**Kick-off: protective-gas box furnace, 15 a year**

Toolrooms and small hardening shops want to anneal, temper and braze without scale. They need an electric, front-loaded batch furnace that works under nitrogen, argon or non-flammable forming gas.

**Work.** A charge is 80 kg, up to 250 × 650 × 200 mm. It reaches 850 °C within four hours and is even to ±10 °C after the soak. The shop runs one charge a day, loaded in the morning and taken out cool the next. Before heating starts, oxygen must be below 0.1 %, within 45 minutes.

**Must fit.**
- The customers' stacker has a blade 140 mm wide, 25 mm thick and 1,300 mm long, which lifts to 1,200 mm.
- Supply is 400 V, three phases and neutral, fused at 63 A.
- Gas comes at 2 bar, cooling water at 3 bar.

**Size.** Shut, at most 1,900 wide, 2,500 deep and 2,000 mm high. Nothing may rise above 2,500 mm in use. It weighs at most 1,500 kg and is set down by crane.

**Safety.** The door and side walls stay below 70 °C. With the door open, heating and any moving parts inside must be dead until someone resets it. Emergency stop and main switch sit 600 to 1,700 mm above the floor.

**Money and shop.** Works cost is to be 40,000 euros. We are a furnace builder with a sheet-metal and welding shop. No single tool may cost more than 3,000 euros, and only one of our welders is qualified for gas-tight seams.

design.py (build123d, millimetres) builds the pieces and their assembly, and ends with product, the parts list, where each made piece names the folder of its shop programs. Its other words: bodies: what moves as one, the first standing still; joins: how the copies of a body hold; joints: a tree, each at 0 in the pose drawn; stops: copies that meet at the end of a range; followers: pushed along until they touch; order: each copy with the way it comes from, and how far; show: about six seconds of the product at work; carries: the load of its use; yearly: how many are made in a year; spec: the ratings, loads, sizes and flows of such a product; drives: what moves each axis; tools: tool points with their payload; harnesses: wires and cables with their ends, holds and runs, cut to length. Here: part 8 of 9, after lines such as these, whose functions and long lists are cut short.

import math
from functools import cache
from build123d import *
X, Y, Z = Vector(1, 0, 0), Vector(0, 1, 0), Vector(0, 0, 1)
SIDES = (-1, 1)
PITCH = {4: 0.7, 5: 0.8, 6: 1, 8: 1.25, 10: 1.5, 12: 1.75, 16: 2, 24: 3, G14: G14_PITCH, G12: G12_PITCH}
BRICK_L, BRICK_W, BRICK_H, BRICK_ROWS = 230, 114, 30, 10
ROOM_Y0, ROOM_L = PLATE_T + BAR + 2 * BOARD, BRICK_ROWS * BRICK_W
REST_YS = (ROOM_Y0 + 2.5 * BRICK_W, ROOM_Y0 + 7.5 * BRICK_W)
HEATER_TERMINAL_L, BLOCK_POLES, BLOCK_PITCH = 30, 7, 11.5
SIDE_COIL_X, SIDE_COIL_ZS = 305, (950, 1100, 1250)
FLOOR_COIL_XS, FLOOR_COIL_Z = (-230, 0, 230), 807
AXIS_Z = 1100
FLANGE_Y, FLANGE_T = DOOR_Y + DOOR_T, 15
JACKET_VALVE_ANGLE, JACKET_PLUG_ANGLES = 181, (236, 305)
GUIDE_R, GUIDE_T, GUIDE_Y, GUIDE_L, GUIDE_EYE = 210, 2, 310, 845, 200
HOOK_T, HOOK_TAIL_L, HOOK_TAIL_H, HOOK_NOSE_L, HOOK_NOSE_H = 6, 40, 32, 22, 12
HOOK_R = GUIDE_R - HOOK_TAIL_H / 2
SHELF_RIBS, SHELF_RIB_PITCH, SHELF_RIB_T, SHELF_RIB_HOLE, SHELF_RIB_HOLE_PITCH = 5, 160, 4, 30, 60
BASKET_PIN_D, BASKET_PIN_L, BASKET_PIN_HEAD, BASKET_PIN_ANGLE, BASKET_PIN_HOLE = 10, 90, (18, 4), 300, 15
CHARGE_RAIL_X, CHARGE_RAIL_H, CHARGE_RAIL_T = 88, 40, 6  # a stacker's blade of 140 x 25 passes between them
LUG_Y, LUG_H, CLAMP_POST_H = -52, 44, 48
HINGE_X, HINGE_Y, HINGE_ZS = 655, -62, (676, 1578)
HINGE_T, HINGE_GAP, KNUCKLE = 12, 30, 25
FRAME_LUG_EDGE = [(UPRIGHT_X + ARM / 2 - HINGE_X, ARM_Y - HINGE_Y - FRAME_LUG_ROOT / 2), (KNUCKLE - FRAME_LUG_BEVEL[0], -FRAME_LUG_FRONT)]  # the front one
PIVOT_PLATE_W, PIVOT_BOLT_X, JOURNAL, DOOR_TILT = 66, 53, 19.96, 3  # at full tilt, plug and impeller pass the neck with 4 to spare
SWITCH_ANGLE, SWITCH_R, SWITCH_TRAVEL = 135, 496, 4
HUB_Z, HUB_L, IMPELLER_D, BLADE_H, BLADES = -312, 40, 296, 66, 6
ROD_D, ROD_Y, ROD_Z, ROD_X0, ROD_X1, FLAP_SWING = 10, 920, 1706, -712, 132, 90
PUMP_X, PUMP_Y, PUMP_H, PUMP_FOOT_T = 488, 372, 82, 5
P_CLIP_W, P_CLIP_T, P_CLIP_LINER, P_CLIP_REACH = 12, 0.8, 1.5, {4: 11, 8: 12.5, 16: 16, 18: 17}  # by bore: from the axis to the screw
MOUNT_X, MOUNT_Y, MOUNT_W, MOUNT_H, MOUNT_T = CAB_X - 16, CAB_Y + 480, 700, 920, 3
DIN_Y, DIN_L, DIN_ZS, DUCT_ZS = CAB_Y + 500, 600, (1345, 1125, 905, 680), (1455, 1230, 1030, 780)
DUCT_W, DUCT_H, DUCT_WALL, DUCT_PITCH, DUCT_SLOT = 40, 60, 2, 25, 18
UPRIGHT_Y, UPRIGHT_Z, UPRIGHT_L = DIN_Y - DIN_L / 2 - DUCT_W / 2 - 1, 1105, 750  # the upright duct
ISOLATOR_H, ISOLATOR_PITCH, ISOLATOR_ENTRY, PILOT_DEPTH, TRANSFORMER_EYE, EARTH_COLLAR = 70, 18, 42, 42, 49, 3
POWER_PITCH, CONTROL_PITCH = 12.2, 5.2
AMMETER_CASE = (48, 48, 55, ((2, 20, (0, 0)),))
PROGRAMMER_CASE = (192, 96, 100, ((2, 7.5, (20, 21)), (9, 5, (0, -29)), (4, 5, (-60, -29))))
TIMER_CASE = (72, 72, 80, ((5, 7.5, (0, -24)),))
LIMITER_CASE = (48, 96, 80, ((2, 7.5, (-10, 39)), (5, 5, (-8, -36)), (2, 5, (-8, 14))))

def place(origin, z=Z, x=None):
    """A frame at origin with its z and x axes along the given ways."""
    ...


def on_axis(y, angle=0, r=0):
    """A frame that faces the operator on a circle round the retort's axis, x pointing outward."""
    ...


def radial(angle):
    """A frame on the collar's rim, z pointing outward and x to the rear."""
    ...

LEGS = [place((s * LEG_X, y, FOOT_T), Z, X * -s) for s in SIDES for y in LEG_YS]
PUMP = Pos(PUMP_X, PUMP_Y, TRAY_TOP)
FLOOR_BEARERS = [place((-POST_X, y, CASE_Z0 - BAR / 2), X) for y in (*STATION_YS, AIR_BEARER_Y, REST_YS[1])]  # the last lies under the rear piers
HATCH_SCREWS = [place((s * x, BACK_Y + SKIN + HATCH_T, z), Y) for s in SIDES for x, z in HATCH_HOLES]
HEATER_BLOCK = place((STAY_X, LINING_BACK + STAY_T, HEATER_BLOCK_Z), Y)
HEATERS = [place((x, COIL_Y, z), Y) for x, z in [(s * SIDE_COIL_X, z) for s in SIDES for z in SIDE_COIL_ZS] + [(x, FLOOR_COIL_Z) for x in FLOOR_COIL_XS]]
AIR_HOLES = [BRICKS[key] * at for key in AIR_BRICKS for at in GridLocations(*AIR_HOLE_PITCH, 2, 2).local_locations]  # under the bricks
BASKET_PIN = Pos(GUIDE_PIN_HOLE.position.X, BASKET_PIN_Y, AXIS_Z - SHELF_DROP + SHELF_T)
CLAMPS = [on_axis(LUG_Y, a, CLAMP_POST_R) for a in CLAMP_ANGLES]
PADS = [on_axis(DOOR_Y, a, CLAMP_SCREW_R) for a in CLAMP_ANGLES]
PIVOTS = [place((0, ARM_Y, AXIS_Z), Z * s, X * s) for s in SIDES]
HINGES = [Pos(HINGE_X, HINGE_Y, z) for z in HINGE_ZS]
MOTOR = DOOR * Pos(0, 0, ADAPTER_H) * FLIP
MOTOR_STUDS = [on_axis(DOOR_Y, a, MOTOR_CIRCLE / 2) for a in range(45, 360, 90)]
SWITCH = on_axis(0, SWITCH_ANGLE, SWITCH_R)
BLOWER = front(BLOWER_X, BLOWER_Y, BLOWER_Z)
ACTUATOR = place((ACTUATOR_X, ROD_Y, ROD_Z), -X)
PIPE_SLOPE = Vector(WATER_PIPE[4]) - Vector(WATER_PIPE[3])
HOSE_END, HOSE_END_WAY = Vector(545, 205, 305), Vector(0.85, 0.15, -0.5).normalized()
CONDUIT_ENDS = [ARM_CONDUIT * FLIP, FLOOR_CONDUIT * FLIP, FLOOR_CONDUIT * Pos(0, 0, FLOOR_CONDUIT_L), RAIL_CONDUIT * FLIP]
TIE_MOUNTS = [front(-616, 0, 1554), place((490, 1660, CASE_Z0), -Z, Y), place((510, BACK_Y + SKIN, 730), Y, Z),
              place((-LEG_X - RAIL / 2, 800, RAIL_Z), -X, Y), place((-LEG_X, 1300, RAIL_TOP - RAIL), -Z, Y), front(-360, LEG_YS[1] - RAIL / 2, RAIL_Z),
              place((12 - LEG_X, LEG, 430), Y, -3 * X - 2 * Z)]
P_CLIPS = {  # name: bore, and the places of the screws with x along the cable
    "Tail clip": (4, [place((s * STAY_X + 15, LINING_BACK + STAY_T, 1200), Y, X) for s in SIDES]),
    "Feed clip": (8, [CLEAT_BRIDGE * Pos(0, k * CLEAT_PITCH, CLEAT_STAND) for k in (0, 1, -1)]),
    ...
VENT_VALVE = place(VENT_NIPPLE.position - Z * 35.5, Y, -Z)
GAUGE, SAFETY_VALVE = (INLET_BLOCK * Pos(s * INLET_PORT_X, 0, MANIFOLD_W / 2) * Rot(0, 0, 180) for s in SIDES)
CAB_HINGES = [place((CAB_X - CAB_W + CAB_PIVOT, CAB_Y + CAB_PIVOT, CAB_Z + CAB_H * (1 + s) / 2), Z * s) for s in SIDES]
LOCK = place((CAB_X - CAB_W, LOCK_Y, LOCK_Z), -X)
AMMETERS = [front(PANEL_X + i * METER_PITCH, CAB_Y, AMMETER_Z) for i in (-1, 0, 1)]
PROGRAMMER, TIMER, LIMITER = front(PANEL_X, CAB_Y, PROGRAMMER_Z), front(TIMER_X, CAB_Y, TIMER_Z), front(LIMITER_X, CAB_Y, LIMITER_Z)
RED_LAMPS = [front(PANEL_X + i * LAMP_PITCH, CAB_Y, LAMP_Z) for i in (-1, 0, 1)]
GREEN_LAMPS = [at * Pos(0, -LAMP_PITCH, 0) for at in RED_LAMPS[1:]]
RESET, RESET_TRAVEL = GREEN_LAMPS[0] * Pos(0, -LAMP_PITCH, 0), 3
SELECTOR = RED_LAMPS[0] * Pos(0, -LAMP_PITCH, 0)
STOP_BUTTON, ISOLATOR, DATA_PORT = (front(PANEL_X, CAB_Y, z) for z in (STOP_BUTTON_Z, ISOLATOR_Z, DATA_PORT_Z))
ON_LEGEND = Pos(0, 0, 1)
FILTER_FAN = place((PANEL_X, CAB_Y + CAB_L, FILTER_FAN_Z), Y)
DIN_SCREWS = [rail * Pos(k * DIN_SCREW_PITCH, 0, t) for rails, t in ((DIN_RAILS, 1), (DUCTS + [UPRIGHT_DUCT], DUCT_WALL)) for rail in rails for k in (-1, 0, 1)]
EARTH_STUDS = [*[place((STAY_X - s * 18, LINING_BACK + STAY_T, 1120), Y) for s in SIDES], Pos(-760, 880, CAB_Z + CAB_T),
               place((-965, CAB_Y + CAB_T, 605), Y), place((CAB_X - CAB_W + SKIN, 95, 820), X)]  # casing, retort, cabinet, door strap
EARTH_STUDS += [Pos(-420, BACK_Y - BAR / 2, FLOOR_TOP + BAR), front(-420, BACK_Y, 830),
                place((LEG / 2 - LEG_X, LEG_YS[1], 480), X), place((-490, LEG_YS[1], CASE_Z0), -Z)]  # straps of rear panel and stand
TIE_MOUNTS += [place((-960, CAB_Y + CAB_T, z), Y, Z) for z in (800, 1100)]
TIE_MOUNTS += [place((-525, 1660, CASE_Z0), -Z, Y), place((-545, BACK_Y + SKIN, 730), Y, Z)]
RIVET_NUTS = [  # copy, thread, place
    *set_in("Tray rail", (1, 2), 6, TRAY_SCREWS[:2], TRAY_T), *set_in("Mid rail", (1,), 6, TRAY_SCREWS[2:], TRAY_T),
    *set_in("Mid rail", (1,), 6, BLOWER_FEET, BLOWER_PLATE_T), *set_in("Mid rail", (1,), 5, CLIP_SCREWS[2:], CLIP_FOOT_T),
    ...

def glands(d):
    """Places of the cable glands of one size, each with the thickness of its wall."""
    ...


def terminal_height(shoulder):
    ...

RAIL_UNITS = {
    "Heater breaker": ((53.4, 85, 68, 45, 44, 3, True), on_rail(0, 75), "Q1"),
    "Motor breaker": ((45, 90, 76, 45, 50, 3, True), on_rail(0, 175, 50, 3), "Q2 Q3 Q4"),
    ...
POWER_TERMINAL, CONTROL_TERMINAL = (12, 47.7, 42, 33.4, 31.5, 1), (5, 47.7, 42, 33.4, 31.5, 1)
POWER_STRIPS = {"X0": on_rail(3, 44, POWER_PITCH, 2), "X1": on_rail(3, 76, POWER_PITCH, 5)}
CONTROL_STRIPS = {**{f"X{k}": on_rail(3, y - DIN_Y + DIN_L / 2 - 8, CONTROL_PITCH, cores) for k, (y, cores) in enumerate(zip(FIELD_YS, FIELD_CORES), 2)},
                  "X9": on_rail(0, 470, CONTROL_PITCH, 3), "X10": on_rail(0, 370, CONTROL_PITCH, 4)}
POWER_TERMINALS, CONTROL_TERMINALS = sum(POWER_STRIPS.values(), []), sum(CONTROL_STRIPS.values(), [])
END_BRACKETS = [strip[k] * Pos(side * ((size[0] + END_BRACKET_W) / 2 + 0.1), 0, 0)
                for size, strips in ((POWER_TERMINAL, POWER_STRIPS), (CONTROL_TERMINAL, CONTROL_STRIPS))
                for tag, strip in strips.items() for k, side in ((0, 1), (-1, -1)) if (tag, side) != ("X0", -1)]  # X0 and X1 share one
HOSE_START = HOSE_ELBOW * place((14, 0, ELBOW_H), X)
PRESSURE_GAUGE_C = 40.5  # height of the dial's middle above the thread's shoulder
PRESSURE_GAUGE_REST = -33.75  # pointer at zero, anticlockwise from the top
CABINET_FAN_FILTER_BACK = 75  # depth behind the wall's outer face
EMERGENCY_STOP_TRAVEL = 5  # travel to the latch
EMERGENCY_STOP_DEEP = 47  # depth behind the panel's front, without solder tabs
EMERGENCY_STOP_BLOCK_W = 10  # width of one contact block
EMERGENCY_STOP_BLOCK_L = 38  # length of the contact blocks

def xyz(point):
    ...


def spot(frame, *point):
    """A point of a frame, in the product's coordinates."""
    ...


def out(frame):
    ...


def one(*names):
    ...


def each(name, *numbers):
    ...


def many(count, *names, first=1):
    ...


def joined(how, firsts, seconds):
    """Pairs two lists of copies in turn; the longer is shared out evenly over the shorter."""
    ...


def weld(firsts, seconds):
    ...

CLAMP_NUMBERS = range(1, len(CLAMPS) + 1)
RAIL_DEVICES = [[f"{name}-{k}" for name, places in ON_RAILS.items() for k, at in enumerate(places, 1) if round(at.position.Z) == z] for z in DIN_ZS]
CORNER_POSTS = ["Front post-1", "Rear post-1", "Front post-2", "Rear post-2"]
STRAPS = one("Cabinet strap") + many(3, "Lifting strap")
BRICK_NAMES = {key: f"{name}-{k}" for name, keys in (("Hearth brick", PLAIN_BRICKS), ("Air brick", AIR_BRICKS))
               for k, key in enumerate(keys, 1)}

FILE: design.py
RIVETED = {f"{name}-{k}": nut for size, name in ((6, "Rivet nut"), (5, "Small rivet nut"))
           for k, nut in enumerate([(host, at) for host, d, at in RIVET_NUTS if d == size], 1)}


def brick_under(x, y):
    return BRICK_NAMES[round(x / BRICK_L), int((y - ROOM_Y0) // BRICK_W)]


BODIES = {
    "furnace": [],
    "swing frame": one("Swing upright", "Lower arm", "Upper arm", "Arm conduit", "Conduit adapter", "Conduit elbow") + many(2, "Lower gusset", "Upper gusset") + many(4, "Tube cap")
    + many(2, "Frame lug", "Frame rib", "Bush", "Thrust housing washer", "Arm sleeve", "Pivot pin", "Pivot nut", "Pivot ring", "Conduit clip", "Clip screw")
    + many(2, "Thrust shaft washer", "Thrust balls", first=3) + [nut for nut, (host, at) in RIVETED.items() if host == "Lower arm-1"],
    "door": one("Door disc", "Plug can", "Plug filling", "Plug well", "Well floor", "Plug bellows", "Shaft tube", "Switch striker", "Switch tongue", "Tongue plate",
                "Rating plate", "Pivot stop", "Fan housing",
                "Dip tube", "Nose sleeve", "Channel lid", "Cooling bush", "Bush circlip", "Housing O ring", "Bore circlip", "Outer spacer", "Seal spacer", "Fan motor", "Fan motor cowl",
                "Water stub", "Hose tail", "Fan safety valve", "Water nipple", "Brass elbow", "Fan water pipe", "Fan flow switch", "Pipe tail")
    + many(2, "Door handle", "Door bracket", "Pivot plate", "Pivot boss", "Fan bearing outer", "Shaft seal", "Tongue screw") + many(2, "Bush", "Thrust housing washer", first=3)
    + many(4, "Handle post", "Handle screw", "Pivot bolt", "Pivot washer", "Bracket nut", "Motor stud", "Housing nut", "Motor nut") + many(5, "Clamp pad") + many(6, "Door screw"),
    "fan": one("Fan shaft", "Bearing spacer", "Shaft circlip", "Impeller hub", "Impeller disc", "Impeller key", "Impeller washer", "Impeller nut", "Impeller locknut", "Fan motor shaft")
    + one("Seal sleeve", "Coupling key", "Coupling spider") + many(2, "Fan bearing inner", "Coupling hub", "Hub screw") + many(BLADES, "Impeller blade"),
    **{f"bridge {k}": each("Clamp bridge", k) for k in CLAMP_NUMBERS},
    **{f"knob {k}": each("Cross knob", k) for k in CLAMP_NUMBERS},
    "basket": one("Guide shell", "Load shelf", "Charge tray") + many(2, "Guide skid", "Guide hook", "Charge rail") + many(SHELF_RIBS, "Shelf rib"),
    "guide front": one("Guide front"),
    "basket pin": one("Basket pin"),
    "blower wheel": one("Blower wheel"),
    "pump rotor": one("Pump rotor"),
    "flap": one("Flap pan", "Flap pad", "Flap rod", "Actuator clamp", "Actuator pointer", "Rod screw") + many(2, "Flap hub", "Flap pin"),
    "plunger": one("Switch plunger"),
    "vent handle": one("Vent handle"),
    "gauge hand": one("Gauge pointer"),
    "cabinet door": one("Cabinet door", "Cabinet gasket", "Lock housing", "Lock nut") + ["Earth stud-5", "Earth nut-5"]
    + many(2, "Door weld nut", "Door pivot sleeve", "Door pivot screw"),
    "lock": one("Lock insert", "Lock cam"),
    "isolator knob": one("Isolator knob"),
    "selector handle": one("Selector handle"),
    "reset button": one("Reset button"),
    "stop head": one("Emergency stop head"),
}

JOINS = [
    # Stand and casing: MIG fillet welds, drawn-arc studs
    *weld(many(4, "Foot plate"), many(4, "Leg")), *weld(many(8, "Weld nut"), many(4, "Leg")),
    *weld(many(2, "End rail"), each("Leg", 1, 3, 2, 4)), *weld(many(2, "Side rail"), many(4, "Leg")),
    *weld(one("Mid rail"), many(2, "Side rail", "Tray rail")), *weld(one("End rail"), many(2, "Tray rail")),
    *weld(one("Floor sheet"), many(2, "Sill", "Back stay") + many(len(FLOOR_BEARERS), "Floor bearer") + many(4, "Rest pad") + each("Cross rail", 1, 3)),
    *weld(many(2, "Sill"), CORNER_POSTS), *weld(many(2, "Top rail"), CORNER_POSTS), *weld(STRAPS, CORNER_POSTS), *weld(many(4, "Post spigot"), CORNER_POSTS),
    *weld(many(6, "Side rib"), many(2, "Sill")), *weld(many(6, "Side rib"), many(2, "Top rail")),
    *weld(many(4, "Cross rail"), 2 * many(2, "Front post") + 2 * many(2, "Rear post")),
    *weld(many(3, "Roof bearer") + ["Cross rail-5"], 4 * many(2, "Top rail")),
    *weld(many(2, "Back stay"), ["Cross rail-5"]), *weld(many(4, "Probe socket"), many(2, "Back stay") + one("Probe tube", "Exhaust tube")),
    ["Cleat bridge-1", "Back stay-1", "weld"], *weld(many(2, "Standoff pad"), ["Side rib-2"]),
    *weld(many(6, "Plate stud"), many(2, "Front post")), *weld(many(2, "Clip stud"), one("Floor sheet")),
    *weld(many(4, "Standoff nut"), 2 * one("Cabinet strap") + many(2, "Standoff pad")),
    *weld(many(4, "Earth stud", first=6), ["Cross rail-3", "Rear panel-1", "Leg-2", "Floor sheet-1"]),
    *[[nut, host, "crimp"] for nut, (host, at) in RIVETED.items()],

    # Lining: the glue is refractory cement; round a heater's plug and bush it is a thin bead, which is cut to change the heater
    *joined("glue", list(BRICK_NAMES.values()) + many(len(AIR_HOLES), "Air nozzle"), one("Hearth facing")), ["Air throat-1", "Floor sheet-1", "glue"],
    *weld(one("Air liner"), one("Liner lid") + many(2, "Liner lug")), ["Air liner-1", "Floor board-1", "rests"],
    *joined("glue", many(2, "Front pier", "Retort pier"), [brick_under(s * BRICK_L, y) for y in REST_YS for s in SIDES]),
    *joined("glue", many(3, "Hearth carrier"), [brick_under(x, ROOM_Y0) for x in FLOOR_COIL_XS]),
    *joined("glue", many(6, "Wall carrier") + one("Neck packing"), one("Carrier board")),
    *joined("glue", many(2, "Side board") + one("Carrier board", "Rear board"), many(2, "Outer side board") + one("Front board", "Outer rear board")),
    *joined("glue", one("Outer roof board", "Front board", "Outer rear board"), 3 * many(2, "Outer side board")),
    *joined("glue", one("Front board", "Outer rear board"), one("Outer roof board")),
    *joined("glue", many(2, "Roof packing", "End packing"), many(2, "Side board") + one("Carrier board", "Rear board")),
    *joined("glue", many(9, "Heater plug", "Terminal bush"), one("Rear board", "Outer rear board")), *joined("glue", many(9, "Heater tube"), many(9, "Heater plug")),
    *joined("glue", one("Flue sleeve", "Flue seat", "Flap pad"), ["Outer roof board-1", "Flue sleeve-1", "Flap pan-1"]),
    *joined("glue", many(18, "Lead out"), many(9, "Heater plug")),

    # Heaters: TIG welds and screw clamps
    *weld(many(18, "Lead out"), many(9, "Heater coil")), *joined("clamp", many(18, "Heater terminal"), many(18, "Lead out")),

    # Retort, collar and basket: gas-tight TIG welds
    *weld(one("Retort shell"), one("Retort head", "Retort neck", "Basket stop") + many(2, "Lance clip")), ["Retort neck-1", "Retort flange-1", "weld"],
    *weld(one("Retort head"), one("Exhaust tube", "Probe tube", "Gas lance")),
    *weld(one("Retort flange", "Jacket back"), 2 * one("Jacket rim", "Jacket wall")),
    *weld(many(6, "Retort stud"), one("Jacket back")), *weld(many(5, "Clamp lug"), one("Jacket rim")),
    *weld(one("Guide shell"), one("Load shelf") + many(2, "Guide skid", "Guide hook") + each("Shelf rib", 1, SHELF_RIBS)),
    *weld(many(SHELF_RIBS, "Shelf rib") + many(2, "Charge rail"), one("Load shelf")), *joined("rests", one("Charge tray"), many(2, "Charge rail")),
    ["Door seal-1", "Retort flange-1", "snap"], *joined("clamp", one("Earth clamp", "Earth clamp cap"), one("Gas lance")),
    *joined("glue", many(2, "Exhaust packing", "Lance packing"), one("Outer rear board")), *joined("glue", many(2, "Probe packing"), one("Probe tube")),

    # Hinges, swing frame and door: MIG fillet welds; TIG on the plug, fan housing and impeller
    *weld(many(2, "Hinge lug") + one("Hinge rib", "Hinge bar"), one("Front plate")), ["Hinge rib-1", "Hinge lug-2", "weld"],
    *joined("press", many(4, "Bush"), many(2, "Frame lug", "Pivot boss")),
    *weld(one("Swing upright"), one("Lower arm", "Upper arm") + many(2, "Lower gusset", "Upper gusset", "Frame lug", "Frame rib") + each("Tube cap", 3, 4)),
    *weld(one("Lower arm", "Upper arm"), many(2, "Tube cap")), *weld(one("Lower arm", "Upper arm"), many(2, "Lower gusset", "Upper gusset")),
    *weld(many(2, "Frame rib"), many(2, "Frame lug")), *weld(many(2, "Arm sleeve"), one("Lower arm", "Upper arm")),
    *weld(one("Plug can", "Shaft tube", "Plug bellows", "Well floor", "Plug well"), one("Shaft tube", "Plug bellows", "Well floor", "Plug well", "Door disc")),
    *weld(one("Door disc"), one("Plug can", "Switch striker") + many(2, "Door bracket") + many(4, "Handle post", "Motor stud") + many(5, "Clamp pad")),
    *weld(many(2, "Pivot boss") + one("Pivot stop"), each("Pivot plate", 1, 2, 1)), ["Pivot stop-1", "Pivot boss-1", "weld"],
    *weld(one("Dip tube", "Nose sleeve", "Channel lid"), one("Fan housing")), ["Channel lid-1", "Nose sleeve-1", "weld"],
    *weld(one("Impeller disc"), one("Impeller hub") + many(BLADES, "Impeller blade")), *weld(one("Impeller hub"), many(BLADES, "Impeller blade")),
    ["Rating plate-1", "Door disc-1", "glue"], *joined("press", one("Cooling bush") + many(2, "Shaft seal"), one("Fan housing")),
    *joined("press", many(2, "Fan bearing inner") + one("Seal sleeve"), one("Fan shaft")),
    *joined("press", each("Thrust shaft washer", 3, 4), many(2, "Pivot pin")),

    # Hose and conduits; on the pipes, the crimp is the ring of a compression fitting
    *joined("crimp", one("Brass elbow", "Fan flow switch", "Outlet elbow") + each("Pipe union", 1, 1, 2, 2) + one("Water outlet"),
            one("Fan water pipe", "Outlet pipe", "Return pipe", "Outlet stub")),
    ["Pipe tail-1", "Fan flow switch-1", "crimp"], ["Lance tail-1", "Gas lance-1", "crimp"],
    *joined("crimp", many(2, "Hose ferrule") + one("Inlet elbow", "Water inlet"), one("Water hose")),
    *joined("clamp", many(4, "Conduit clip") + many(2, "Tall conduit clip"), one("Arm conduit", "Floor conduit", "Rail conduit")),
    *joined("press", one("Conduit elbow") + many(4, "Conduit adapter"), one("Arm conduit", "Floor conduit", "Rail conduit")),
    ["Junction lid-1", "Junction box-1", "snap"],
    *joined("glue", many(len(TIE_MOUNTS), "Tie mount"),
            one("Front plate", "Floor sheet", "Rear panel") + 2 * one("Side rail") + ["End rail-2", "Leg-1"] + 2 * one("Cabinet wrapper") + one("Floor sheet", "Rear panel")),

    # Blower mount and flap
    ["Blower stiffener-1", "Blower plate-1", "weld"], *weld(many(2, "Rod bearing"), one("Flue frame")), *weld(many(2, "Flap hub"), one("Flap pan")),
    *joined("press", many(2, "Flap pin"), many(2, "Flap hub")),
    ["Blower gasket-1", "Blower scroll-1", "glue"],

    # Cabinet
    *weld(one("Cabinet wrapper"), one("Cabinet floor", "Cabinet roof") + many(4, "Mount stud")),
    *weld(many(5, "Earth stud"), each("Back stay", 2, 2) + one("Cabinet floor", "Cabinet wrapper", "Cabinet door")),
    *weld(many(2, "Door weld nut"), one("Cabinet door")), *weld(many(2, "Ear plate"), one("Cabinet floor", "Cabinet roof")),
    ["Cabinet gasket-1", "Cabinet door-1", "glue"], *joined("glue", many(3, "Label plate"), one("Cabinet wrapper")),
    ["Filter fan-1", "Cabinet wrapper-1", "snap"], ["Emergency stop contacts-1", "Emergency stop body-1", "snap"],
    *joined("snap", many(4, "Duct cover") + one("Upright cover"), many(4, "Wire duct") + one("Upright duct")),
    *[[device, f"DIN rail-{row}", "snap"] for row, devices in enumerate(RAIL_DEVICES, 1) for device in devices],
    *joined("clamp", many(3, "Ammeter clamp") + one("Programmer clamp", "Timer clamp", "Limiter clamp"), many(3, "Ammeter") + one("Programmer", "Timer", "Limiter")),
]


# Joints

def joint(name, kind, on, moves, frame, travel=None, sense=1, **more):
    """A joint along the z axis of a frame."""
    return {"name": name, "type": kind, "on": on, "moves": moves, "at": xyz(frame.position), "axis": xyz(out(frame) * sense),
            **({"range": list(travel)} if travel else {}), **more}


def swing_to(corner, start, end):
    """The angle through which an edge turns about the origin until it meets a corner."""
    way = (Vector(end) - Vector(start)).normalized()
    reach = Vector(end).cross(way).Z
    return round(math.degrees(math.atan2(corner.Y, corner.X) - math.atan2(-way.X, way.Y) + math.acos(reach / corner.length)), 2)


DOOR_SWING = swing_to(Vector(KNUCKLE, -HINGE_Y), *FRAME_LUG_EDGE)  # both frame lugs meet the edge of the front plate
LOADING_SWING = 120
LOOSENED = {f"clamp screw {k}": 720 for k in CLAMP_NUMBERS}
SWUNG_ASIDE = {f"clamp swing {k}": 180 for k in CLAMP_NUMBERS}
DOOR_OPEN = {**LOOSENED, **SWUNG_ASIDE, "door swing": LOADING_SWING}
CAB_SWING, BASKET_TRAVEL, HOOK_TRAVEL = 212, GUIDE_Y + GUIDE_L - FLANGE_Y, 45
BASKET_PIN_LIFT = CHARGE_RAIL_H - BASKET_PIN_HEAD[1]

JOINTS = [
    joint("door swing", "hinge", "furnace", "swing frame", HINGES[0], (0, DOOR_SWING), after={**LOOSENED, **SWUNG_ASIDE}),
    joint("door tilt", "hinge", "swing frame", "door", PIVOTS[1], (-DOOR_TILT, DOOR_TILT), after=DOOR_OPEN),
    joint("fan", "hinge", "door", "fan", MOTOR),  # this way round, the impeller's drag tightens its nuts
    *[joint(f"clamp swing {k}", "hinge", "furnace", f"bridge {k}", at * Pos(0, 0, CLAMP_POST_H), after={f"clamp screw {k}": 720},
            holds_by=[f"Wave washer-{k}", f"Clamp bridge-{k}"]) for k, at in enumerate(CLAMPS, 1)],
    *[joint(f"clamp screw {k}", "screw", f"bridge {k}", f"knob {k}", at, (0, 9000), pitch=PITCH[12], comes_out=True) for k, at in enumerate(PADS, 1)],
    joint("basket", "slide", "furnace", "basket", on_axis(GUIDE_Y), (0, BASKET_TRAVEL),  # only for cleaning, empty, on the stacker's blade
          after={**DOOR_OPEN, "basket pin": BASKET_PIN_LIFT}, comes_out=True, lifts_off=True),
    joint("guide front", "slide", "basket", "guide front", place((0, GUIDE_Y, AXIS_Z + HOOK_R), Z - Y), (0, HOOK_TRAVEL),  # off its hooks, it goes straight out
          after=DOOR_OPEN, comes_out=True, lifts_off=True, holds_by="hand"),
    joint("basket pin", "slide", "basket", "basket pin", BASKET_PIN, (0, BASKET_PIN_LIFT), after=DOOR_OPEN, holds_by="hand"),  # with the tray off, it pulls right out
    joint("blower", "hinge", "furnace", "blower wheel", BLOWER),
    joint("pump", "hinge", "furnace", "pump rotor", PUMP * place((0, 0, PUMP_H), X)),
    joint("flap", "hinge", "furnace", "flap", ACTUATOR, (0, FLAP_SWING)),
    joint("door switch", "slide", "furnace", "plunger", SWITCH, (0, SWITCH_TRAVEL)),
    joint("vent valve", "hinge", "furnace", "vent handle", VENT_VALVE, (0, 90), -1, holds_by=one("Vent handle", "Vent valve")),
    joint("gauge", "hinge", "furnace", "gauge hand", GAUGE * place((0, 0, PRESSURE_GAUGE_C), Y), (PRESSURE_GAUGE_REST - 135, PRESSURE_GAUGE_REST + 135), holds_by="load"),
    joint("cabinet door", "hinge", "furnace", "cabinet door", CAB_HINGES[1], (0, CAB_SWING), after={"cabinet lock": 90}),
    joint("cabinet lock", "hinge", "cabinet door", "lock", LOCK, (0, 90), holds_by=one("Lock insert", "Lock housing")),
    joint("main switch", "hinge", "furnace", "isolator knob", ISOLATOR, (0, 90), -1, holds_by=one("Isolator knob", "Isolator body")),
    joint("selector", "hinge", "furnace", "selector handle", SELECTOR, (0, 90), -1, holds_by=one("Selector handle", "Selector body")),
    joint("reset", "slide", "furnace", "reset button", RESET, (0, RESET_TRAVEL), -1),
    joint("emergency stop", "slide", "furnace", "stop head", STOP_BUTTON, (0, EMERGENCY_STOP_TRAVEL), -1, holds_by=one("Emergency stop head", "Emergency stop body")),
]


# Order of assembly

def put(copies, *moves, **more):
    """A step; the moves lead from the copies' place outward."""
    if len(moves) == 1:
        return {"put": copies, "from": xyz(moves[0].normalized()), "travel": round(moves[0].length), **more}
    return {"put": copies, **({"path": [xyz(move) for move in moves]} if moves else {}), **more}


def group(name, steps, *moves):
    """Built aside, then put in as one."""
    return [{"group": name, "steps": steps}, put([f"@{name}"], *moves)]


def in_turn(names, count, *moves):
    """One step for each name, all along the same way."""
    return [put(many(count, name), *moves) for name in names]


def set_nuts(*pieces):
    """Steps that set the rivet nuts of some pieces, one for each side."""
    sides = {}
    for nut, (host, at) in RIVETED.items():
        if host.startswith(pieces):
            sides.setdefault(tuple(xyz(out(at))), []).append(nut)
    return [put(nuts, Vector(way) * NEAR, *([] if way[1] else [-Y * FAR])) for way, nuts in sides.items()]


NEAR, FAR = 150, 2000
THRUST_PARTS = ("Thrust shaft washer", "Thrust balls", "Thrust housing washer")

STAND_STEPS = [
    *group("stand", [
        put(one("Leg")), put(one("End rail"), X * NEAR), put(["Leg-3"], X * NEAR), put(many(2, "Side rail"), Y * NEAR), put(each("Leg", 2, 4), Y * NEAR),
        put(["End rail-2", "Mid rail-1"], Z * 500), put(many(2, "Tray rail"), Z * 500), put(many(4, "Foot plate"), -Z * NEAR), put(many(8, "Weld nut"), Z * NEAR),
        put(["Earth stud-8"], X * 40, Y * NEAR)]),
    *set_nuts("Tray rail", "Mid rail"),
    put(["Tie mount-4"], -X * NEAR), put(["Tie mount-5"], -Z * 20, -X * NEAR), put(["Tie mount-6"], -Y * 20, Z * 500), put(["Tie mount-7"], Y * 20, -X * NEAR),
    *group("pump tray", [put(one("Pump tray")), *set_nuts("Pump tray")], Z * 60, -X * 30, -Y * 600),
    put(many(2, "Tall conduit clip"), Z * 500), put(many(4, "Tray screw") + each("Clip screw", 3, 4), Z * 500),
    *group("junction box", [put(one("Junction box", "Junction block")), put(["Small gland-11"], X * NEAR), put(["Small gland nut-11"], -X * 12, Z * NEAR)], Z * 500),
    put(many(2, "Junction screw"), Z * 500), put(one("Rail conduit"), -X * 800), put(["Conduit adapter-4"], -X * 300), put(one("Junction lid"), Z * 500),
    put(one("Pump motor", "Pump plate", "Pump housing", "Pump inlet", "Pump rotor"), Z * 500),
    *[put(each("Foot bolt", k, k + 2, k + 4), Z * 21, Y * s * 20, Z * 500) for k, s in ((5, -1), (6, 1))],
    *group("blower", [
        put(one("Blower plate")), put(one("Blower stiffener"), -Y * NEAR), put(one("Blower scroll", "Blower motor", "Blower wheel"), Y * 300),
        put(many(4, "Blower bolt"), -Y * 200), put(one("Blower gasket"), Z * NEAR)], Z * 500),
    put(many(4, "Foot bolt"), Y * 300, Z * 500),
]

CASING_STEPS = [
    *group("casing", [
        put(one("Floor sheet")), put(many(len(FLOOR_BEARERS), "Floor bearer"), -Z * NEAR), put(many(2, "Sill"), Z * NEAR), put(many(2, "Front post"), -Y * NEAR),
        put(many(2, "Rear post"), Y * NEAR), put(many(4, "Rest pad", "Post spigot"), -Z * 200), put(each("Cross rail", 1, 3) + many(6, "Side rib"), Z * 1100),
        put(many(2, "Top rail"), Z * NEAR), put(each("Cross rail", 2, 4, 5) + many(3, "Roof bearer"), Z * NEAR), put(many(2, "Back stay"), Z * 1100),
        put(many(2, "Probe socket"), Y * 200), put(STRAPS[1:2], -X * NEAR), put(STRAPS[2:], X * NEAR),
        *group("cabinet strap", [put(one("Cabinet strap")), put(many(2, "Standoff nut"), X * NEAR)], -X * NEAR),
        *[step for k in (1, 2) for step in group(f"standoff pad {k}", [put(each("Standoff pad", k)), put(each("Standoff nut", k + 2), X * NEAR)], -X * NEAR)],
        put(many(6, "Plate stud"), -Y * NEAR), put(each("Earth stud", 1, 2, 6) + one("Cleat bridge"), Y * 300), put(many(2, "Clip stud") + ["Earth stud-9"], -Z * NEAR),
        *set_nuts("Rear post", "Top rail", "Side rib", "Roof bearer", "Floor bearer"),
        put(many(2, "Cable clip", "Twin clip", "Hose clip") + each("Tie mount", 2, 10), -Z * NEAR), put(many(6, "Clip screw", first=5), -Z * NEAR)], Z * 200),
    put(["Earth nut-6"], Z * 40, Y * 300), put(["Earth nut-8"], X * 40, Y * 300), put(["Earth nut-9"], -Z * 40, Y * 300),
    *[put(many(2, "Set bolt", first=2 * k + 1), leg.x_axis.direction * 90, Y * SIDES[k % 2] * NEAR) for k, leg in enumerate(LEGS)],
    put(["Heater gland-2", "Small gland-10"], -Z * 60, Y * 300), put(["Heater gland nut-2", "Small gland nut-10"], Z * 60, Y * 300),
    put(["Heater block-1", "Cable clip-3"] + many(2, "Tail clip") + many(3, "Feed clip"), Y * 300),
    put(each("Unit screw", 3, 4) + many(2, "Earth nut") + many(6, "Cleat screw"), Y * 300),
    *group("floor conduit", [put(one("Floor conduit")), put(["Conduit clip-3"], -X * NEAR), put(["Conduit clip-4"], X * NEAR),
                             put(["Conduit adapter-2"], -X * NEAR), put(["Conduit adapter-3"], X * NEAR)], -Z * 20, -Y * NEAR),
    put(many(2, "Clip nut"), -Z * 60, -Y * NEAR),
]

LINING_STEPS = [
    put(one("Outer rear board"), Z * 1100), put(many(2, "Outer side board"), Z * 45, -Y * FAR), *in_turn(("Floor board", "Air throat", "Rear board"), 1, Z * 45, -Y * FAR),
    *group("air liner", [put(one("Air liner")), put(many(2, "Liner lug"), -Z * NEAR), put(one("Liner lid"), Z * NEAR)], Z * 45, -Y * FAR),
    *in_turn(("Hearth board", "Hearth facing"), 1, Z * 45, -Y * FAR), put(many(len(AIR_HOLES), "Air nozzle"), Z * 45, -Y * FAR),
    *[put([name for (i, k), name in BRICK_NAMES.items() if (i % 2, k % 2) == lay], Z * 80, -Y * FAR) for lay in ((0, 0), (0, 1), (1, 0), (1, 1))],
    put(["End packing-2"], Z * 45, -Y * FAR), *in_turn(("Side board", "Roof packing"), 2, Z * 45, -Y * FAR), *in_turn(("Roof board", "Outer roof board"), 1, -Y * FAR),
    put(many(2, "Front pier", "Retort pier") + many(3, "Hearth carrier"), Z * 5, -Y * FAR),
    put(many(6, "Wall anchor"), X * 340, -Y * FAR), put(many(6, "Wall anchor", first=7), -X * 340, -Y * FAR), put(many(6, "Roof anchor"), -Z * 230, -Y * FAR),
    *in_turn(("End packing", "Carrier board"), 1, -Y * FAR), put(one("Front board"), Z * 1100),
    *[put(many(3, "Wall carrier", first=first), Y * 60, X * -s * SIDE_COIL_X, -Y * FAR) for first, s in ((1, -1), (4, 1))], put(one("Neck packing"), -Y * 400),
    *[step for k in range(1, len(HEATERS) + 1) for step in group(f"heater {k}", [
        put(each("Heater coil", k)), put(each("Heater tube", k), Y * 1100), put(each("Lead out", 2 * k - 1, 2 * k), Y * NEAR), put(each("Heater plug", k), Y * 300)], Y * 1500)],
    put(many(9, "Terminal bush"), Y * 300), put(many(18, "Heater terminal"), Y * NEAR), put(many(2, "Thermocouple"), Y * 700),
]

RETORT_STEPS = [
    *group("retort", [
        put(one("Retort shell")), put(one("Basket stop") + many(2, "Lance clip"), Z * 60, Y * 1000), put(one("Gas lance"), Y * 1000),
        put(one("Retort head"), Y * 1000), put(one("Exhaust tube", "Probe tube"), Y * 1000),
        put(each("Probe socket", 3, 4), Y * 300), *in_turn(("Retort neck", "Retort flange"), 1, -Y * NEAR), put(one("Jacket rim", "Jacket wall"), Y * FAR),
        put(one("Jacket back"), Y * FAR), put(many(6, "Retort stud"), Y * FAR), put(many(5, "Clamp lug"), -Y * NEAR),
        put(one("Outlet elbow"), Z * NEAR),  # it can be turned in only while the front plate is off
        put(one("Collar safety valve"), out(radial(JACKET_VALVE_ANGLE)) * NEAR),  # so can this
        *group("front", [put(one("Front plate")), put(many(2, "Hinge lug"), -Y * NEAR), put(one("Hinge rib"), -Y * NEAR), put(one("Hinge bar"), Y * NEAR)], Y * FAR),
        *in_turn(("Retort washer", "Retort nut"), 6, Y * FAR), put(["Probe packing-1"], X * NEAR), put(["Probe packing-2"], -X * NEAR)], -Y * FAR),
    *in_turn(("Plate washer", "Dome nut"), 6, -Y * NEAR),
    *[put(each(name, k), Y * 130, X * s * 40, Y * 300) for name in ("Exhaust packing", "Lance packing") for k, s in ((1, 1), (2, -1))],
    put(one("Earth clamp"), X * 40, Y * 300), put(one("Earth clamp cap"), -X * 40, Y * 300), put(many(2, "Earth clamp screw"), -X * 40, Y * 300),
    put(["Thermocouple-3"], Y * 700),
    *[put(each("Jacket plug", k), out(radial(a)) * 20, -Y * NEAR) for k, a in enumerate(JACKET_PLUG_ANGLES, 1)],
    put(one("Inlet elbow"), -Z * 20, -Y * NEAR),
    *group("outlet", [put(one("Outlet pipe")), put(one("Pipe union"), -Z * NEAR), put(one("Return pipe"), -X * NEAR), put(["Pipe union-2"], PIPE_SLOPE),
                      put(many(2, "Pipe clamp base") + one("Pipe clip base", "Outlet stub"), Y * NEAR),
                      put(many(2, "Pipe clamp cap") + one("Pipe clip cap"), -Y * NEAR)], X * 24, -Y * 300),
    put(many(3, "Pipe clamp screw"), -Y * NEAR), *in_turn(("Water outlet", "Flow switch"), 1, Y * 30, -Z * 100, -Y * 400),
    *group("hose", [put(one("Water hose")), put(["Hose ferrule-1"], -out(HOSE_START) * 40), put(["Hose ferrule-2"], HOSE_END_WAY * 40),
                    put(one("Water inlet"), HOSE_END_WAY * 60)], out(HOSE_START) * 50, X * -140, -Y * 500),
    put(one("Door seal"), -Y * NEAR), put(one("Door switch", "Switch lid", "Switch gland", "Switch plunger"), -Y * NEAR),
    put(many(2, "Unit screw") + one("Tie mount"), -Y * NEAR),
    *group("basket", [put(one("Guide shell")), put(many(2, "Guide skid"), -Z * NEAR), put(many(2, "Guide hook"), -Y * NEAR),
                      *group("shelf", [put(one("Load shelf")), put(many(SHELF_RIBS, "Shelf rib"), -Z * NEAR), put(many(2, "Charge rail"), Z * NEAR)], Y * 900)], -Y * 1400),
    put(one("Basket pin"), Z * 100, -Y * 600), put(one("Charge tray"), Z * 10, -Y * 1400), put(one("Guide front"), (Z - Y) * (HOOK_NOSE_L + 1), -Y * 600),
]

FAN_STEPS = [
    put(one("Housing O ring"), -Y * NEAR),
    *group("fan cartridge", [
        put(one("Fan housing")), *in_turn(("Dip tube", "Nose sleeve", "Channel lid", "Shaft seal", "Seal spacer"), 1, Y * 200), put(["Shaft seal-2"], Y * 200),
        *in_turn(("Cooling bush", "Bush circlip"), 1, Y * NEAR),
        *in_turn(("Water nipple", "Brass elbow"), 1, Z * NEAR),  # the elbow can be turned on only while the housing is off the door
        *group("fan rotor", [put(one("Fan shaft")), put(one("Fan bearing inner", "Fan bearing outer"), Y * 400), put(one("Bearing spacer", "Outer spacer"), Y * 400),
                             put(["Fan bearing inner-2", "Fan bearing outer-2"], Y * 400), *in_turn(("Shaft circlip", "Seal sleeve"), 1, Y * 400),
                             put(one("Coupling key"), Z * NEAR), put(["Coupling hub-2"], -Y * NEAR), put(["Hub screw-2"], Z * NEAR)], -Y * 450),
        put(one("Bore circlip"), -Y * NEAR)], -Y * 450),
    put(many(4, "Housing nut") + one("Coupling spider"), -Y * NEAR), put(one("Impeller key"), X * 20, Y * NEAR),
    *group("impeller", [put(one("Impeller hub")), put(one("Impeller disc"), Y * NEAR),
                        *[put(each("Impeller blade", k + 1), on_axis(0, k * 360 / BLADES).x_axis.direction * NEAR) for k in range(BLADES)]], Y * NEAR),
    *in_turn(("Impeller washer", "Impeller nut", "Impeller locknut"), 1, Y * NEAR),
    *group("fan drive", [put(one("Fan motor", "Fan motor cowl", "Fan motor shaft")), put(one("Coupling hub"), Y * NEAR), put(one("Hub screw"), -Z * NEAR)], -Y * NEAR),
    *[put(each("Motor nut", k), -Y * 12, at.x_axis.direction * 100, -Y * 300) for k, at in enumerate(MOTOR_STUDS, 1)],
    *in_turn(("Water stub", "Hose tail"), 1, -Z * 60, -Y * 300), put(one("Fan safety valve"), -X * 60, -Y * 300),
    put(one("Fan water pipe"), X * 20, -Y * 300), *in_turn(("Fan flow switch", "Pipe tail"), 1, -Z * 20, -Y * 300),
]

DOOR_STEPS = [
    put(many(2, "Hinge pin"), Z * 60, -Y * NEAR), put(many(2, "Hinge nut"), -Z * 30, -Y * NEAR), put(many(2, *THRUST_PARTS), Z * 40, -Y * NEAR),
    *group("door", [
        put(one("Door disc")), *in_turn(("Plug well", "Well floor", "Plug bellows", "Shaft tube", "Plug filling", "Plug can"), 1, Y * 300),
        put(one("Switch striker") + many(2, "Door bracket") + many(4, "Handle post", "Motor stud") + many(5, "Clamp pad"), -Y * NEAR),
        put(many(2, "Door handle"), -Y * NEAR), put(many(4, "Handle screw") + many(6, "Door screw") + one("Rating plate", "Tongue plate"), -Y * NEAR),
        put(one("Switch tongue"), Y * NEAR), put(many(2, "Tongue screw"), Y * NEAR), *FAN_STEPS,
        *group("lower pivot", [put(one("Pivot plate")), put(one("Pivot boss"), -Z * NEAR), put(one("Pivot stop"), Y * NEAR), put(["Bush-3"], -Z * NEAR)], -Z * NEAR),
        *group("upper pivot", [put(["Pivot plate-2"]), put(["Pivot boss-2"], Z * NEAR), put(["Bush-4"], Z * NEAR)], Z * NEAR),
        *[put(many(2, name, first=first), Z * s * NEAR) for first, s in ((1, -1), (3, 1)) for name in ("Pivot washer", "Pivot bolt")],
        *[put(many(2, "Bracket nut", first=first), Z * s * -25, -Y * 300) for first, s in ((1, -1), (3, 1))],
        *[put(many(1, *THRUST_PARTS, first=first), Z * s * NEAR) for first, s in ((3, -1), (4, 1))]], -Y * 500),
    *group("swing frame", [
        put(one("Swing upright")), put(one("Lower arm", "Upper arm"), -X * NEAR), put(many(2, "Arm sleeve"), -X * NEAR),
        put(many(4, "Tube cap"), -Y * NEAR), put(many(2, "Lower gusset", "Upper gusset"), X * 400),
        *in_turn(("Frame lug", "Frame rib"), 2, X * NEAR), put(many(2, "Bush"), -Z * 20, X * NEAR),
        *set_nuts("Lower arm"), *in_turn(("Conduit clip", "Clip screw"), 2, -Y * NEAR),
        put(one("Arm conduit"), -X * 600), put(["Conduit adapter-1"], -X * NEAR), put(one("Conduit elbow"), X * 200)], Z * 16, -Y * 500),
    *in_turn(("Hinge washer", "Hinge bolt"), 2, Z * 30, X * NEAR), *in_turn(("Pivot ring", "Pivot nut"), 2, -Y * 300),
    put(["Pivot pin-1"], -Z * NEAR, -Y * 300), put(["Pivot pin-2"], Z * 250),
    *in_turn(("Clamp post", "Clamp bridge", "Wave washer", "Post washer", "Post screw", "Cross knob"), 5, -Y * 350),
]

COVER_STEPS = [
    put(one("Roof panel"), Z * 5, Y * FAR), put(many(8, "Panel screw", first=25) + one("Flue sleeve"), Z * 200),
    put(one("Left panel"), -X * NEAR), put(many(9, "Panel screw"), -X * NEAR), put(one("Right panel"), X * NEAR), put(many(9, "Panel screw", first=10), X * NEAR),
    *group("flue", [put(one("Flue frame")), put(many(2, "Rod bearing"), Z * NEAR)], Z * NEAR), put(many(4, "Flue bolt") + one("Flue seat"), Z * NEAR),
    *group("flap", [put(one("Flap pan")), put(many(2, "Flap hub"), Y * NEAR), put(one("Flap pad"), -Z * NEAR)], Z * NEAR),
    put(one("Actuator bracket"), -X * NEAR), put(["Flue bolt-5"], -X * NEAR), put(one("Flap rod"), -X * 900), put(many(2, "Flap pin"), Z * NEAR),
    put(one("Actuator case", "Actuator cover", "Actuator clamp", "Actuator pointer"), -X * NEAR), put(["Flue bolt-6"], -X * NEAR), put(one("Rod screw"), Z * NEAR),
]

BY_DOOR = -X * 400
CABINET_STEPS = [
    put(many(4, "Cabinet standoff"), -X * NEAR),
    *group("cabinet", [
        put(one("Cabinet wrapper")), put(many(4, "Mount stud"), BY_DOOR), put(["Earth stud-4"], Y * 40, BY_DOOR),
        put(one("Cabinet floor"), -Z * NEAR), put(one("Cabinet roof"), Z * NEAR), put(["Earth stud-3"], Z * 40, BY_DOOR),
        put(["Ear plate-1"], -Z * NEAR), put(["Ear plate-2"], Z * NEAR),
        put(one("Supply gland", "Heater gland") + many(7, "Small gland"), -Z * NEAR), put(one("Roof vent") + each("Small gland", 8, 9), Z * NEAR),
        put(one("Supply gland nut", "Heater gland nut") + many(7, "Small gland nut"), Z * 40, BY_DOOR),
        put(each("Long unit screw", 3, 4) + each("Small gland nut", 8, 9), -Z * 40, BY_DOOR),
        put(["Earth nut-3"], Z * 40, BY_DOOR), put(["Earth nut-4"] + each("Tie mount", 8, 9), Y * 40, BY_DOOR), put(one("Filter fan"), Y * NEAR),
        put(many(3, "Ammeter", "Ammeter dial", "Ammeter pointer"), -Y * NEAR), put(one("Programmer", "Programmer face", "Programmer keys") + many(4, "Programmer display"), -Y * NEAR),
        put(one("Timer", "Timer face", "Timer display", "Timer knob"), -Y * NEAR), put(one("Limiter", "Limiter keys") + many(2, "Limiter display"), -Y * NEAR),
        put(many(3, "Ammeter clamp") + one("Programmer clamp", "Timer clamp", "Limiter clamp"), Y * 130, BY_DOOR),
        put(many(7, "Legend holder", "Legend insert"), -Y * NEAR), put(many(3, "Label plate") + one("Stop legend", "Isolator plate", "Data port"), -Y * NEAR),
        put(many(5, "Lamp body") + many(3, "Red lens") + many(2, "Green lens"), -Y * NEAR), put(one("Selector body", "Selector handle"), -Y * NEAR),
        put(one("Reset body", "Reset button"), -Y * NEAR), put(one("Emergency stop body", "Emergency stop head"), -Y * NEAR),
        put(many(6, "Lamp nut") + one("Selector nut", "Emergency stop nut", "Data port nut"), Y * 60, BY_DOOR),
        put(one("Emergency stop contacts", "Isolator body"), Y * 60, BY_DOOR), put(many(4, "Isolator screw") + one("Isolator knob"), -Y * NEAR),
        *group("mounting plate", [put(one("Mounting plate")), put(many(4, "DIN rail", "Wire duct") + one("Upright duct"), -X * NEAR),
                                  put(many(len(DIN_SCREWS), "Rail screw"), -X * NEAR),
                                  *[put([name for name in devices[k::2] if "bracket" not in name], -X * NEAR) for devices in RAIL_DEVICES for k in range(2)],
                                  put(many(len(END_BRACKETS), "End bracket"), -X * NEAR)], BY_DOOR),
        put(many(4, "Mount nut"), BY_DOOR)], -X * NEAR),
    *[put(each(name, k, k + 2), -X * 100, -Z * dip, BY_DOOR) for name in ("Cabinet washer", "Cabinet bolt") for k, dip in ((1, 15), (2, 25))],
    put(many(4, "Duct cover") + one("Upright cover"), BY_DOOR),
    *group("cabinet door", [put(one("Cabinet door")), put(["Earth stud-5"] + many(2, "Door weld nut"), X * NEAR), put(["Cabinet gasket-1", "Earth nut-5"], X * NEAR),
                            put(one("Lock housing", "Lock insert"), -X * NEAR),
                            *in_turn(("Lock nut", "Lock cam"), 1, X * NEAR)], -Y * 18, -X * NEAR),
    put(many(2, "Nylon washer"), -X * NEAR),
    *[put(each(name, k), out(at) * 300) for k, at in enumerate(CAB_HINGES, 1) for name in ("Door pivot sleeve", "Door pivot screw")],
]

REAR_STEPS = [
    *group("rear panel", [
        put(one("Rear panel")), put(["Earth stud-7"], -Y * NEAR), put(["Earth nut-7"], -Y * NEAR), *set_nuts("Rear panel"),
        *group("gas inlet", [
            put(one("Inlet block")), put(one("Gauge stem", "Gauge case", "Gauge dial", "Gauge pointer"), Z * NEAR), put(one("Safety valve"), Z * NEAR),
            put(["Hose tail-2"], X * NEAR), *in_turn(("Gas nipple", "Flowmeter", "Gas valve", "Shutoff valve"), 1, -Z * NEAR)], Y * NEAR),
        put(each("Tie mount", 3, 11) + each("Manifold screw", 3, 4), Y * NEAR), put(one("Vacuum trap", "Trap element", "Trap lid"), Y * NEAR),
        put(many(2, "Long unit screw") + each("Unit screw", 5, 6), -Y * NEAR)], Y * NEAR),
    put(many(6, "Panel screw", first=19) + one("Lance tail", "Exhaust elbow"), Y * NEAR),
    *group("manifold", [
        put(one("Manifold")), put(["Manifold plug-1"], -X * NEAR), put(["Manifold plug-2"], X * NEAR),
        *in_turn(("Vacuum valve", "Relief valve", "Exhaust union"), 1, Z * NEAR),
        put(one("Vent nipple"), -Z * NEAR), put(one("Vent valve", "Vent handle"), -Z * NEAR), put(one("Pressure switch"), Y * NEAR)], Y * NEAR),
    put(many(2, "Manifold screw"), Y * NEAR),
    *[put(each("Terminal cover", k), Y * 2, X * s * 18, -Z * 600, Y * 300) for k, s in enumerate(SIDES, 1)],
    put(many(len(HATCH_SCREWS), "Panel screw", first=33), Y * NEAR),  # their ribs bite through the paint, and earth the covers
]

# Wiring
# Supply: 400 V, three phases, neutral and earth, 42 A a phase, through the M40 gland to the main switch Q0 and the terminals X0.
# Heaters, 3 x 9 kW at 230 V and 39 A: breaker Q1, current transformers T1 to T3 with ammeters P1 to P3, contactor K1,
#   solid-state relays V1 to V3, terminals X1; cable "Heaters" to the block behind the lining, and links from coil to coil.
# Fan, 400 V 1.9 A; blower, 400 V 1 A; pump, 230 V 2.8 A: breakers Q2 to Q4, contactors K2 to K4, terminals X3 to X5; cables of their names,
#   the pump's by way of the junction box.
# 230 V, 6 A: breaker F1 feeds programmer A1, limiter A2 and filter fan M1; breaker F2 the 24 V 5 A supply G1. XN, XE, XP, XM: N, PE, +24 V, 0 V.
# Emergency stop S1 and the door switch (terminals X10, cable "Door switch") lie in series in both channels of safety relay K0, which takes
#   the 24 V from all outputs. It closes again only at a press of reset button S3, and only if contactors K1 to K4 have all dropped out.
# The coil of K1 lies behind K0, the run-out contact of purge timer A3, selector S2, the limiter's contact, the flow switches of the collar
#   (terminals X6, cable "Flow switch") and of the fan (two cores of cable "Fan"), and the retort's pressure switch (terminals X8).
# Solenoid valves, 24 V 0.4 A each, all behind K0: one output of the programmer opens the shut-off valve and starts A3, whose running contact
#   opens the gas valve for the purge; another opens the vacuum valve. Terminals X7 and X8, cables "Valves".
# The coil of K4 and the vacuum valve lie behind the limiter's second contact, which is open above 100 C.
# Flap actuator, 24 V 0.2 A: two outputs of the programmer; terminals X9, cable "Flap".
# Three type K probes: inputs of the programmer and the limiter; terminals X2, cable "Probes".
# Lamps H1 to H5, 24 V: limiter tripped, programmer's alarm, purging, fan, heating; that in S3: ready.
# Earth: cabinet, its door, casing, retort, rear panel and stand each have a stud or clamp and a wire; 0 V is bonded to PE.
# At motors, valves and switches, an end by "mould" is the unit's own gland or plug, with the terminals behind it

def wire_end(copy, at, way, row=None, pitch=None, by="ferrule"):
    return {"on": copy, "by": by, "at": xyz(at), "out": xyz(way), **({"row": xyz(row)} if row else {}), **({"pitch": pitch} if pitch else {})}


def rail_side(copy, places, size, side):
    """The upper (1) or lower (-1) terminals of a device, or of neighbours, on a rail; the first lies nearest the front."""
    w, h, _, _, shoulder, poles = size[:6]
    return copy, [spot(at, (poles - 1 - 2 * k) * w / poles / 2, side * h / 2, terminal_height(shoulder)) for at in places for k in range(poles)], Z * side


def back_side(copy, frame, depth, poles, pitch=CONTROL_PITCH, at=(0, 0)):
    """A row of terminals on the back of a panel device."""
    return copy, [spot(frame * Pos(*at), (k - (poles - 1) / 2) * pitch, 0, -depth) for k in range(poles)], -out(frame)


TERMINALS = {
    **{f"{tag} {word}": rail_side(f"{name}-{k}", [at], size, side) for name, (size, places, tags) in RAIL_UNITS.items()
       for k, (at, tag) in enumerate(zip(places, tags.split()), 1) for word, side in (("top", 1), ("foot", -1))},
    **{f"{tag} {word}": rail_side(f"{name}-{every.index(places[len(places) // 2]) + 1}", places, size, side)
       for name, size, every, strips in (("Power terminal", POWER_TERMINAL, POWER_TERMINALS, POWER_STRIPS), ("Control terminal", CONTROL_TERMINAL, CONTROL_TERMINALS, CONTROL_STRIPS))
       for tag, places in strips.items() for word, side in (("top", 1), ("foot", -1))},
    **{f"Q0 {word}": ("Isolator body-1", [spot(ISOLATOR, k * ISOLATOR_PITCH, side * ISOLATOR_H / 2, -ISOLATOR_ENTRY) for k in (-1, 0, 1)], Z * side)
       for word, side in (("top", 1), ("foot", -1))},
    **{f"S1 {word}": ("Emergency stop contacts-1", [spot(STOP_BUTTON, k * EMERGENCY_STOP_BLOCK_W / 2, side * EMERGENCY_STOP_BLOCK_L / 2, 9 - EMERGENCY_STOP_DEEP) for k in SIDES], Z * side)
       for word, side in (("top", 1), ("foot", -1))},
    **{f"block {word}": ("Heater block-1", [spot(HEATER_BLOCK, (3 - k) * BLOCK_PITCH, side * 25, 16) for k in range(BLOCK_POLES)], Z * side)
       for word, side in (("top", 1), ("foot", -1))},
    **{f"P{k}": back_side(f"Ammeter-{k}", at, AMMETER_CASE[2], *AMMETER_CASE[3][0]) for k, at in enumerate(AMMETERS, 1)},
    **{f"A1 {word}": back_side("Programmer-1", PROGRAMMER, PROGRAMMER_CASE[2], *row) for word, row in zip(("mains", "relays", "probes"), PROGRAMMER_CASE[3])},
    **{f"A2 {word}": back_side("Limiter-1", LIMITER, LIMITER_CASE[2], *row) for word, row in zip(("mains", "signals", "cold"), LIMITER_CASE[3])},
    "A3": back_side("Timer-1", TIMER, TIMER_CASE[2], *TIMER_CASE[3][0]),
    **{f"H{k}": back_side(f"Lamp body-{k}", at * ON_LEGEND, PILOT_DEPTH, 2, 9) for k, at in enumerate(RED_LAMPS + GREEN_LAMPS, 1)},
    "S2": back_side("Selector body-1", SELECTOR * ON_LEGEND, PILOT_DEPTH, 2, 9),
    "S3": back_side("Reset body-1", RESET * ON_LEGEND, PILOT_DEPTH, 4, 4.6),
    "M1": back_side("Filter fan-1", FILTER_FAN, CABINET_FAN_FILTER_BACK, 2, at=(-52, 54)),
}


def ferrules(tag, poles=None):
    """A harness end on some poles of a row of terminals, or on all of them."""
    copy, points, way = TERMINALS[tag]
    pins = {str(k): points[k - 1] for k in sorted(poles or range(1, len(points) + 1))}
    return {**wire_end(copy, sum(map(Vector, pins.values()), Vector()) / len(pins), way), "pins": pins}


def ring_end(number, way):
    stud = EARTH_STUDS[number - 1]
    return wire_end(f"Earth stud-{number}", spot(stud, 0, 0, EARTH_COLLAR), way, out(stud), by="ring M6")


def before(end, length):
    """The point from which a wire runs straight into an end."""
    return Vector(end["at"]) + Vector(end["out"]) * length


def held(copy, frame, z):
    return {"by": copy, "at": spot(frame, 0, 0, z), "along": xyz(out(frame))}


def in_gland(number):
    return held(f"Small gland-{number}", glands(20)[number - 1][0], 8)


def cuff(number):
    """Where a corrugated conduit ends, before its gland."""
    gland = glands(20)[number - 1][0]
    return {"at": spot(gland, 0, 0, 42), "along": xyz(out(gland))}


def in_adapter(number):
    return held(f"Conduit adapter-{number}", CONDUIT_ENDS[number - 1], 7)


def tied(copy, at, way):
    return {"tie": copy, "at": xyz(at), "along": xyz(way)}


def on_mount(number, d):
    mount = TIE_MOUNTS[number - 1]
    return tied(f"Tie mount-{number}", spot(mount, 0, 0, 6 + d / 2), mount.x_axis.direction)


def in_clip(name, number):
    bore, places = P_CLIPS[name]
    clip = places[number - 1]
    return {"by": f"{name}-{number}", "at": spot(clip, 0, P_CLIP_REACH[bore], bore / 2 + P_CLIP_LINER + P_CLIP_T), "along": xyz(clip.x_axis.direction)}


def cable(kind, d, start, end, nets, colours, amps, poles=range(1, 7)):
    """poles are the cores' places at the second end."""
    return {"kind": kind, "d": d, "from": start, "to": end,
            "cores": [[net, str(k), str(pole), colour, 0 if net in ("N", "PE") else amps] for k, (net, colour, pole) in enumerate(zip(nets, colours, poles), 1)]}


def chain(net, wire, amps, *pins):
    """Wires of one net, from each pin to the next."""
    return [[net, a, b, wire, amps] for a, b in zip(pins, pins[1:])]


def poles_to_poles(nets, wire, amps, *rows):
    """Each net keeps its pole's number from row to row."""
    return [w for k, net in enumerate(nets, 1) for w in chain(net, wire, amps, *[f"{row}.{k}" for row in rows])]


def dressed(places, start, points, end):
    """A run that is bent by hand at its points, cut to length."""
    first, last = (before(places[name], 11 if "ring" in places[name]["by"] else 5) if "out" in places[name] else Vector(places[name]["at"]) for name in (start, end))
    path = [first, *map(Vector, points), last]
    legs = [b - a for a, b in zip(path, path[1:])]
    turns = [math.radians(a.get_angle(b)) for a, b in zip(legs, legs[1:])]
    length = sum(leg.length for leg in legs) - sum(DRESS_R * (2 * math.tan(turn / 2) - turn) for turn in turns)
    return {"via": [start, math.ceil(length - 0.01), *map(xyz, points), end], "dressed": True}


def link(name, net, wire, amps, start, points, end, **more):
    """A harness of one wire."""
    ends = {"a": start, "b": end}
    return {"name": name, "ends": ends, "runs": [dressed(ends, "a", points, "b")],
            "wires": chain(net, wire, amps, *[f"{key}.{min(ends[key].get('pins', '1'))}" for key in ends]), **more}


def loom(name, level, wires):
    """Single wires in the ducts, level above the mounting plate: down the upright duct, along each duct or row of
    panel devices, and out through the nearest slot to each row of terminals."""
    used, rows, holds, ducts, runs = {}, {}, {}, {}, []
    for tag, pole in (pin.split(".") for wire in wires for pin in wire[1:3]):
        used.setdefault(tag, set()).add(int(pole))
    ends, x = {tag: ferrules(tag, poles) for tag, poles in used.items()}, MOUNT_X - MOUNT_T - level

    def slot(value, middle):
        return middle + DUCT_PITCH * round((value - middle) / DUCT_PITCH)

    def breakout(corner, along, last, points, duct):
        key = f"b{len(holds)}"
        holds[key], ducts[key] = {"at": xyz(corner - along * (DUCT_PITCH if duct else 15)), "along": xyz(along)}, duct
        runs.extend([[last, *points, key]] if last else [])
        return key

    def in_duct(start, end):
        if not (ducts.get(start) and ducts.get(end)):
            return {}
        y, rear = max((holds[key]["at"][1], key) for key in (start, end))
        return {"in": ducts[rear]} if ducts[start] == ducts[end] or y > UPRIGHT_Y + 100 else {}

    for tag, end in ends.items():
        at = before(end, 30)
        on_plate = at.Y > UPRIGHT_Y
        z = min(DUCT_ZS, key=lambda z: abs(z - at.Z)) if on_plate else slot(at.Z, UPRIGHT_Z)
        rows.setdefault((z, on_plate), {}).setdefault(min(slot(at.Y, DIN_Y), DIN_Y + DIN_L / 2) if on_plate else -round(at.X), []).append(tag)
    trunk = None
    for (z, on_plate), stations in sorted(rows.items(), reverse=True):
        y = max(ends[tag]["at"][1] for tags in stations.values() for tag in tags) + 45
        points = [Vector(x, UPRIGHT_Y, z)] + ([] if on_plate else [Vector(x, y, z)])
        last = trunk = breakout(points[0], -Z, trunk, [], "Upright duct-1")
        along, duct = (Y, f"Wire duct-{DUCT_ZS.index(z) + 1}") if on_plate else (-X, None)
        for station, tags in sorted(stations.items()):
            corner = Vector(x, station, z) if on_plate else Vector(-station, y, z)
            last, points = breakout(corner, along, last, points, duct), []
            runs += [[last, corner, before(ends[tag], 30 if tag == "Q0 top" else 18), tag] for tag in tags]
    for key in list(holds):
        meeting = [run for run in runs if key in (run[0], run[-1])]
        if len(meeting) == 2:
            first, second = (run if run[0] == key else run[::-1] for run in meeting)
            runs = [run for run in runs if key not in (run[0], run[-1])] + [first[:0:-1] + second[1:]]
            del holds[key]
    return {"name": name, "after": "@cabinet", "ends": ends, "holds": holds, "wires": wires,
            "runs": [{**dressed({**ends, **holds}, start, points, end), **in_duct(start, end)} for start, *points, end in runs]}


DRESS_R = 12
MOTOR_CORES, MAINS_CORES = ("brown", "black", "grey", "green-yellow"), ("brown", "black", "grey", "blue", "green-yellow")
SUPPLY_NETS, HEATER_NETS = ("L1", "L2", "L3", "N", "PE"), ("H1", "H2", "H3", "N", "PE")
PROBE_NETS = [f"TC{k}{pole}" for k in (1, 2, 3) for pole in "+-"]
MOTORS = {2: (("FAN_U", "FAN_V", "FAN_W"), 1.9), 3: (("BLOWER_U", "BLOWER_V", "BLOWER_W"), 1), 4: (("PUMP_L", "PUMP_N"), 2.8)}
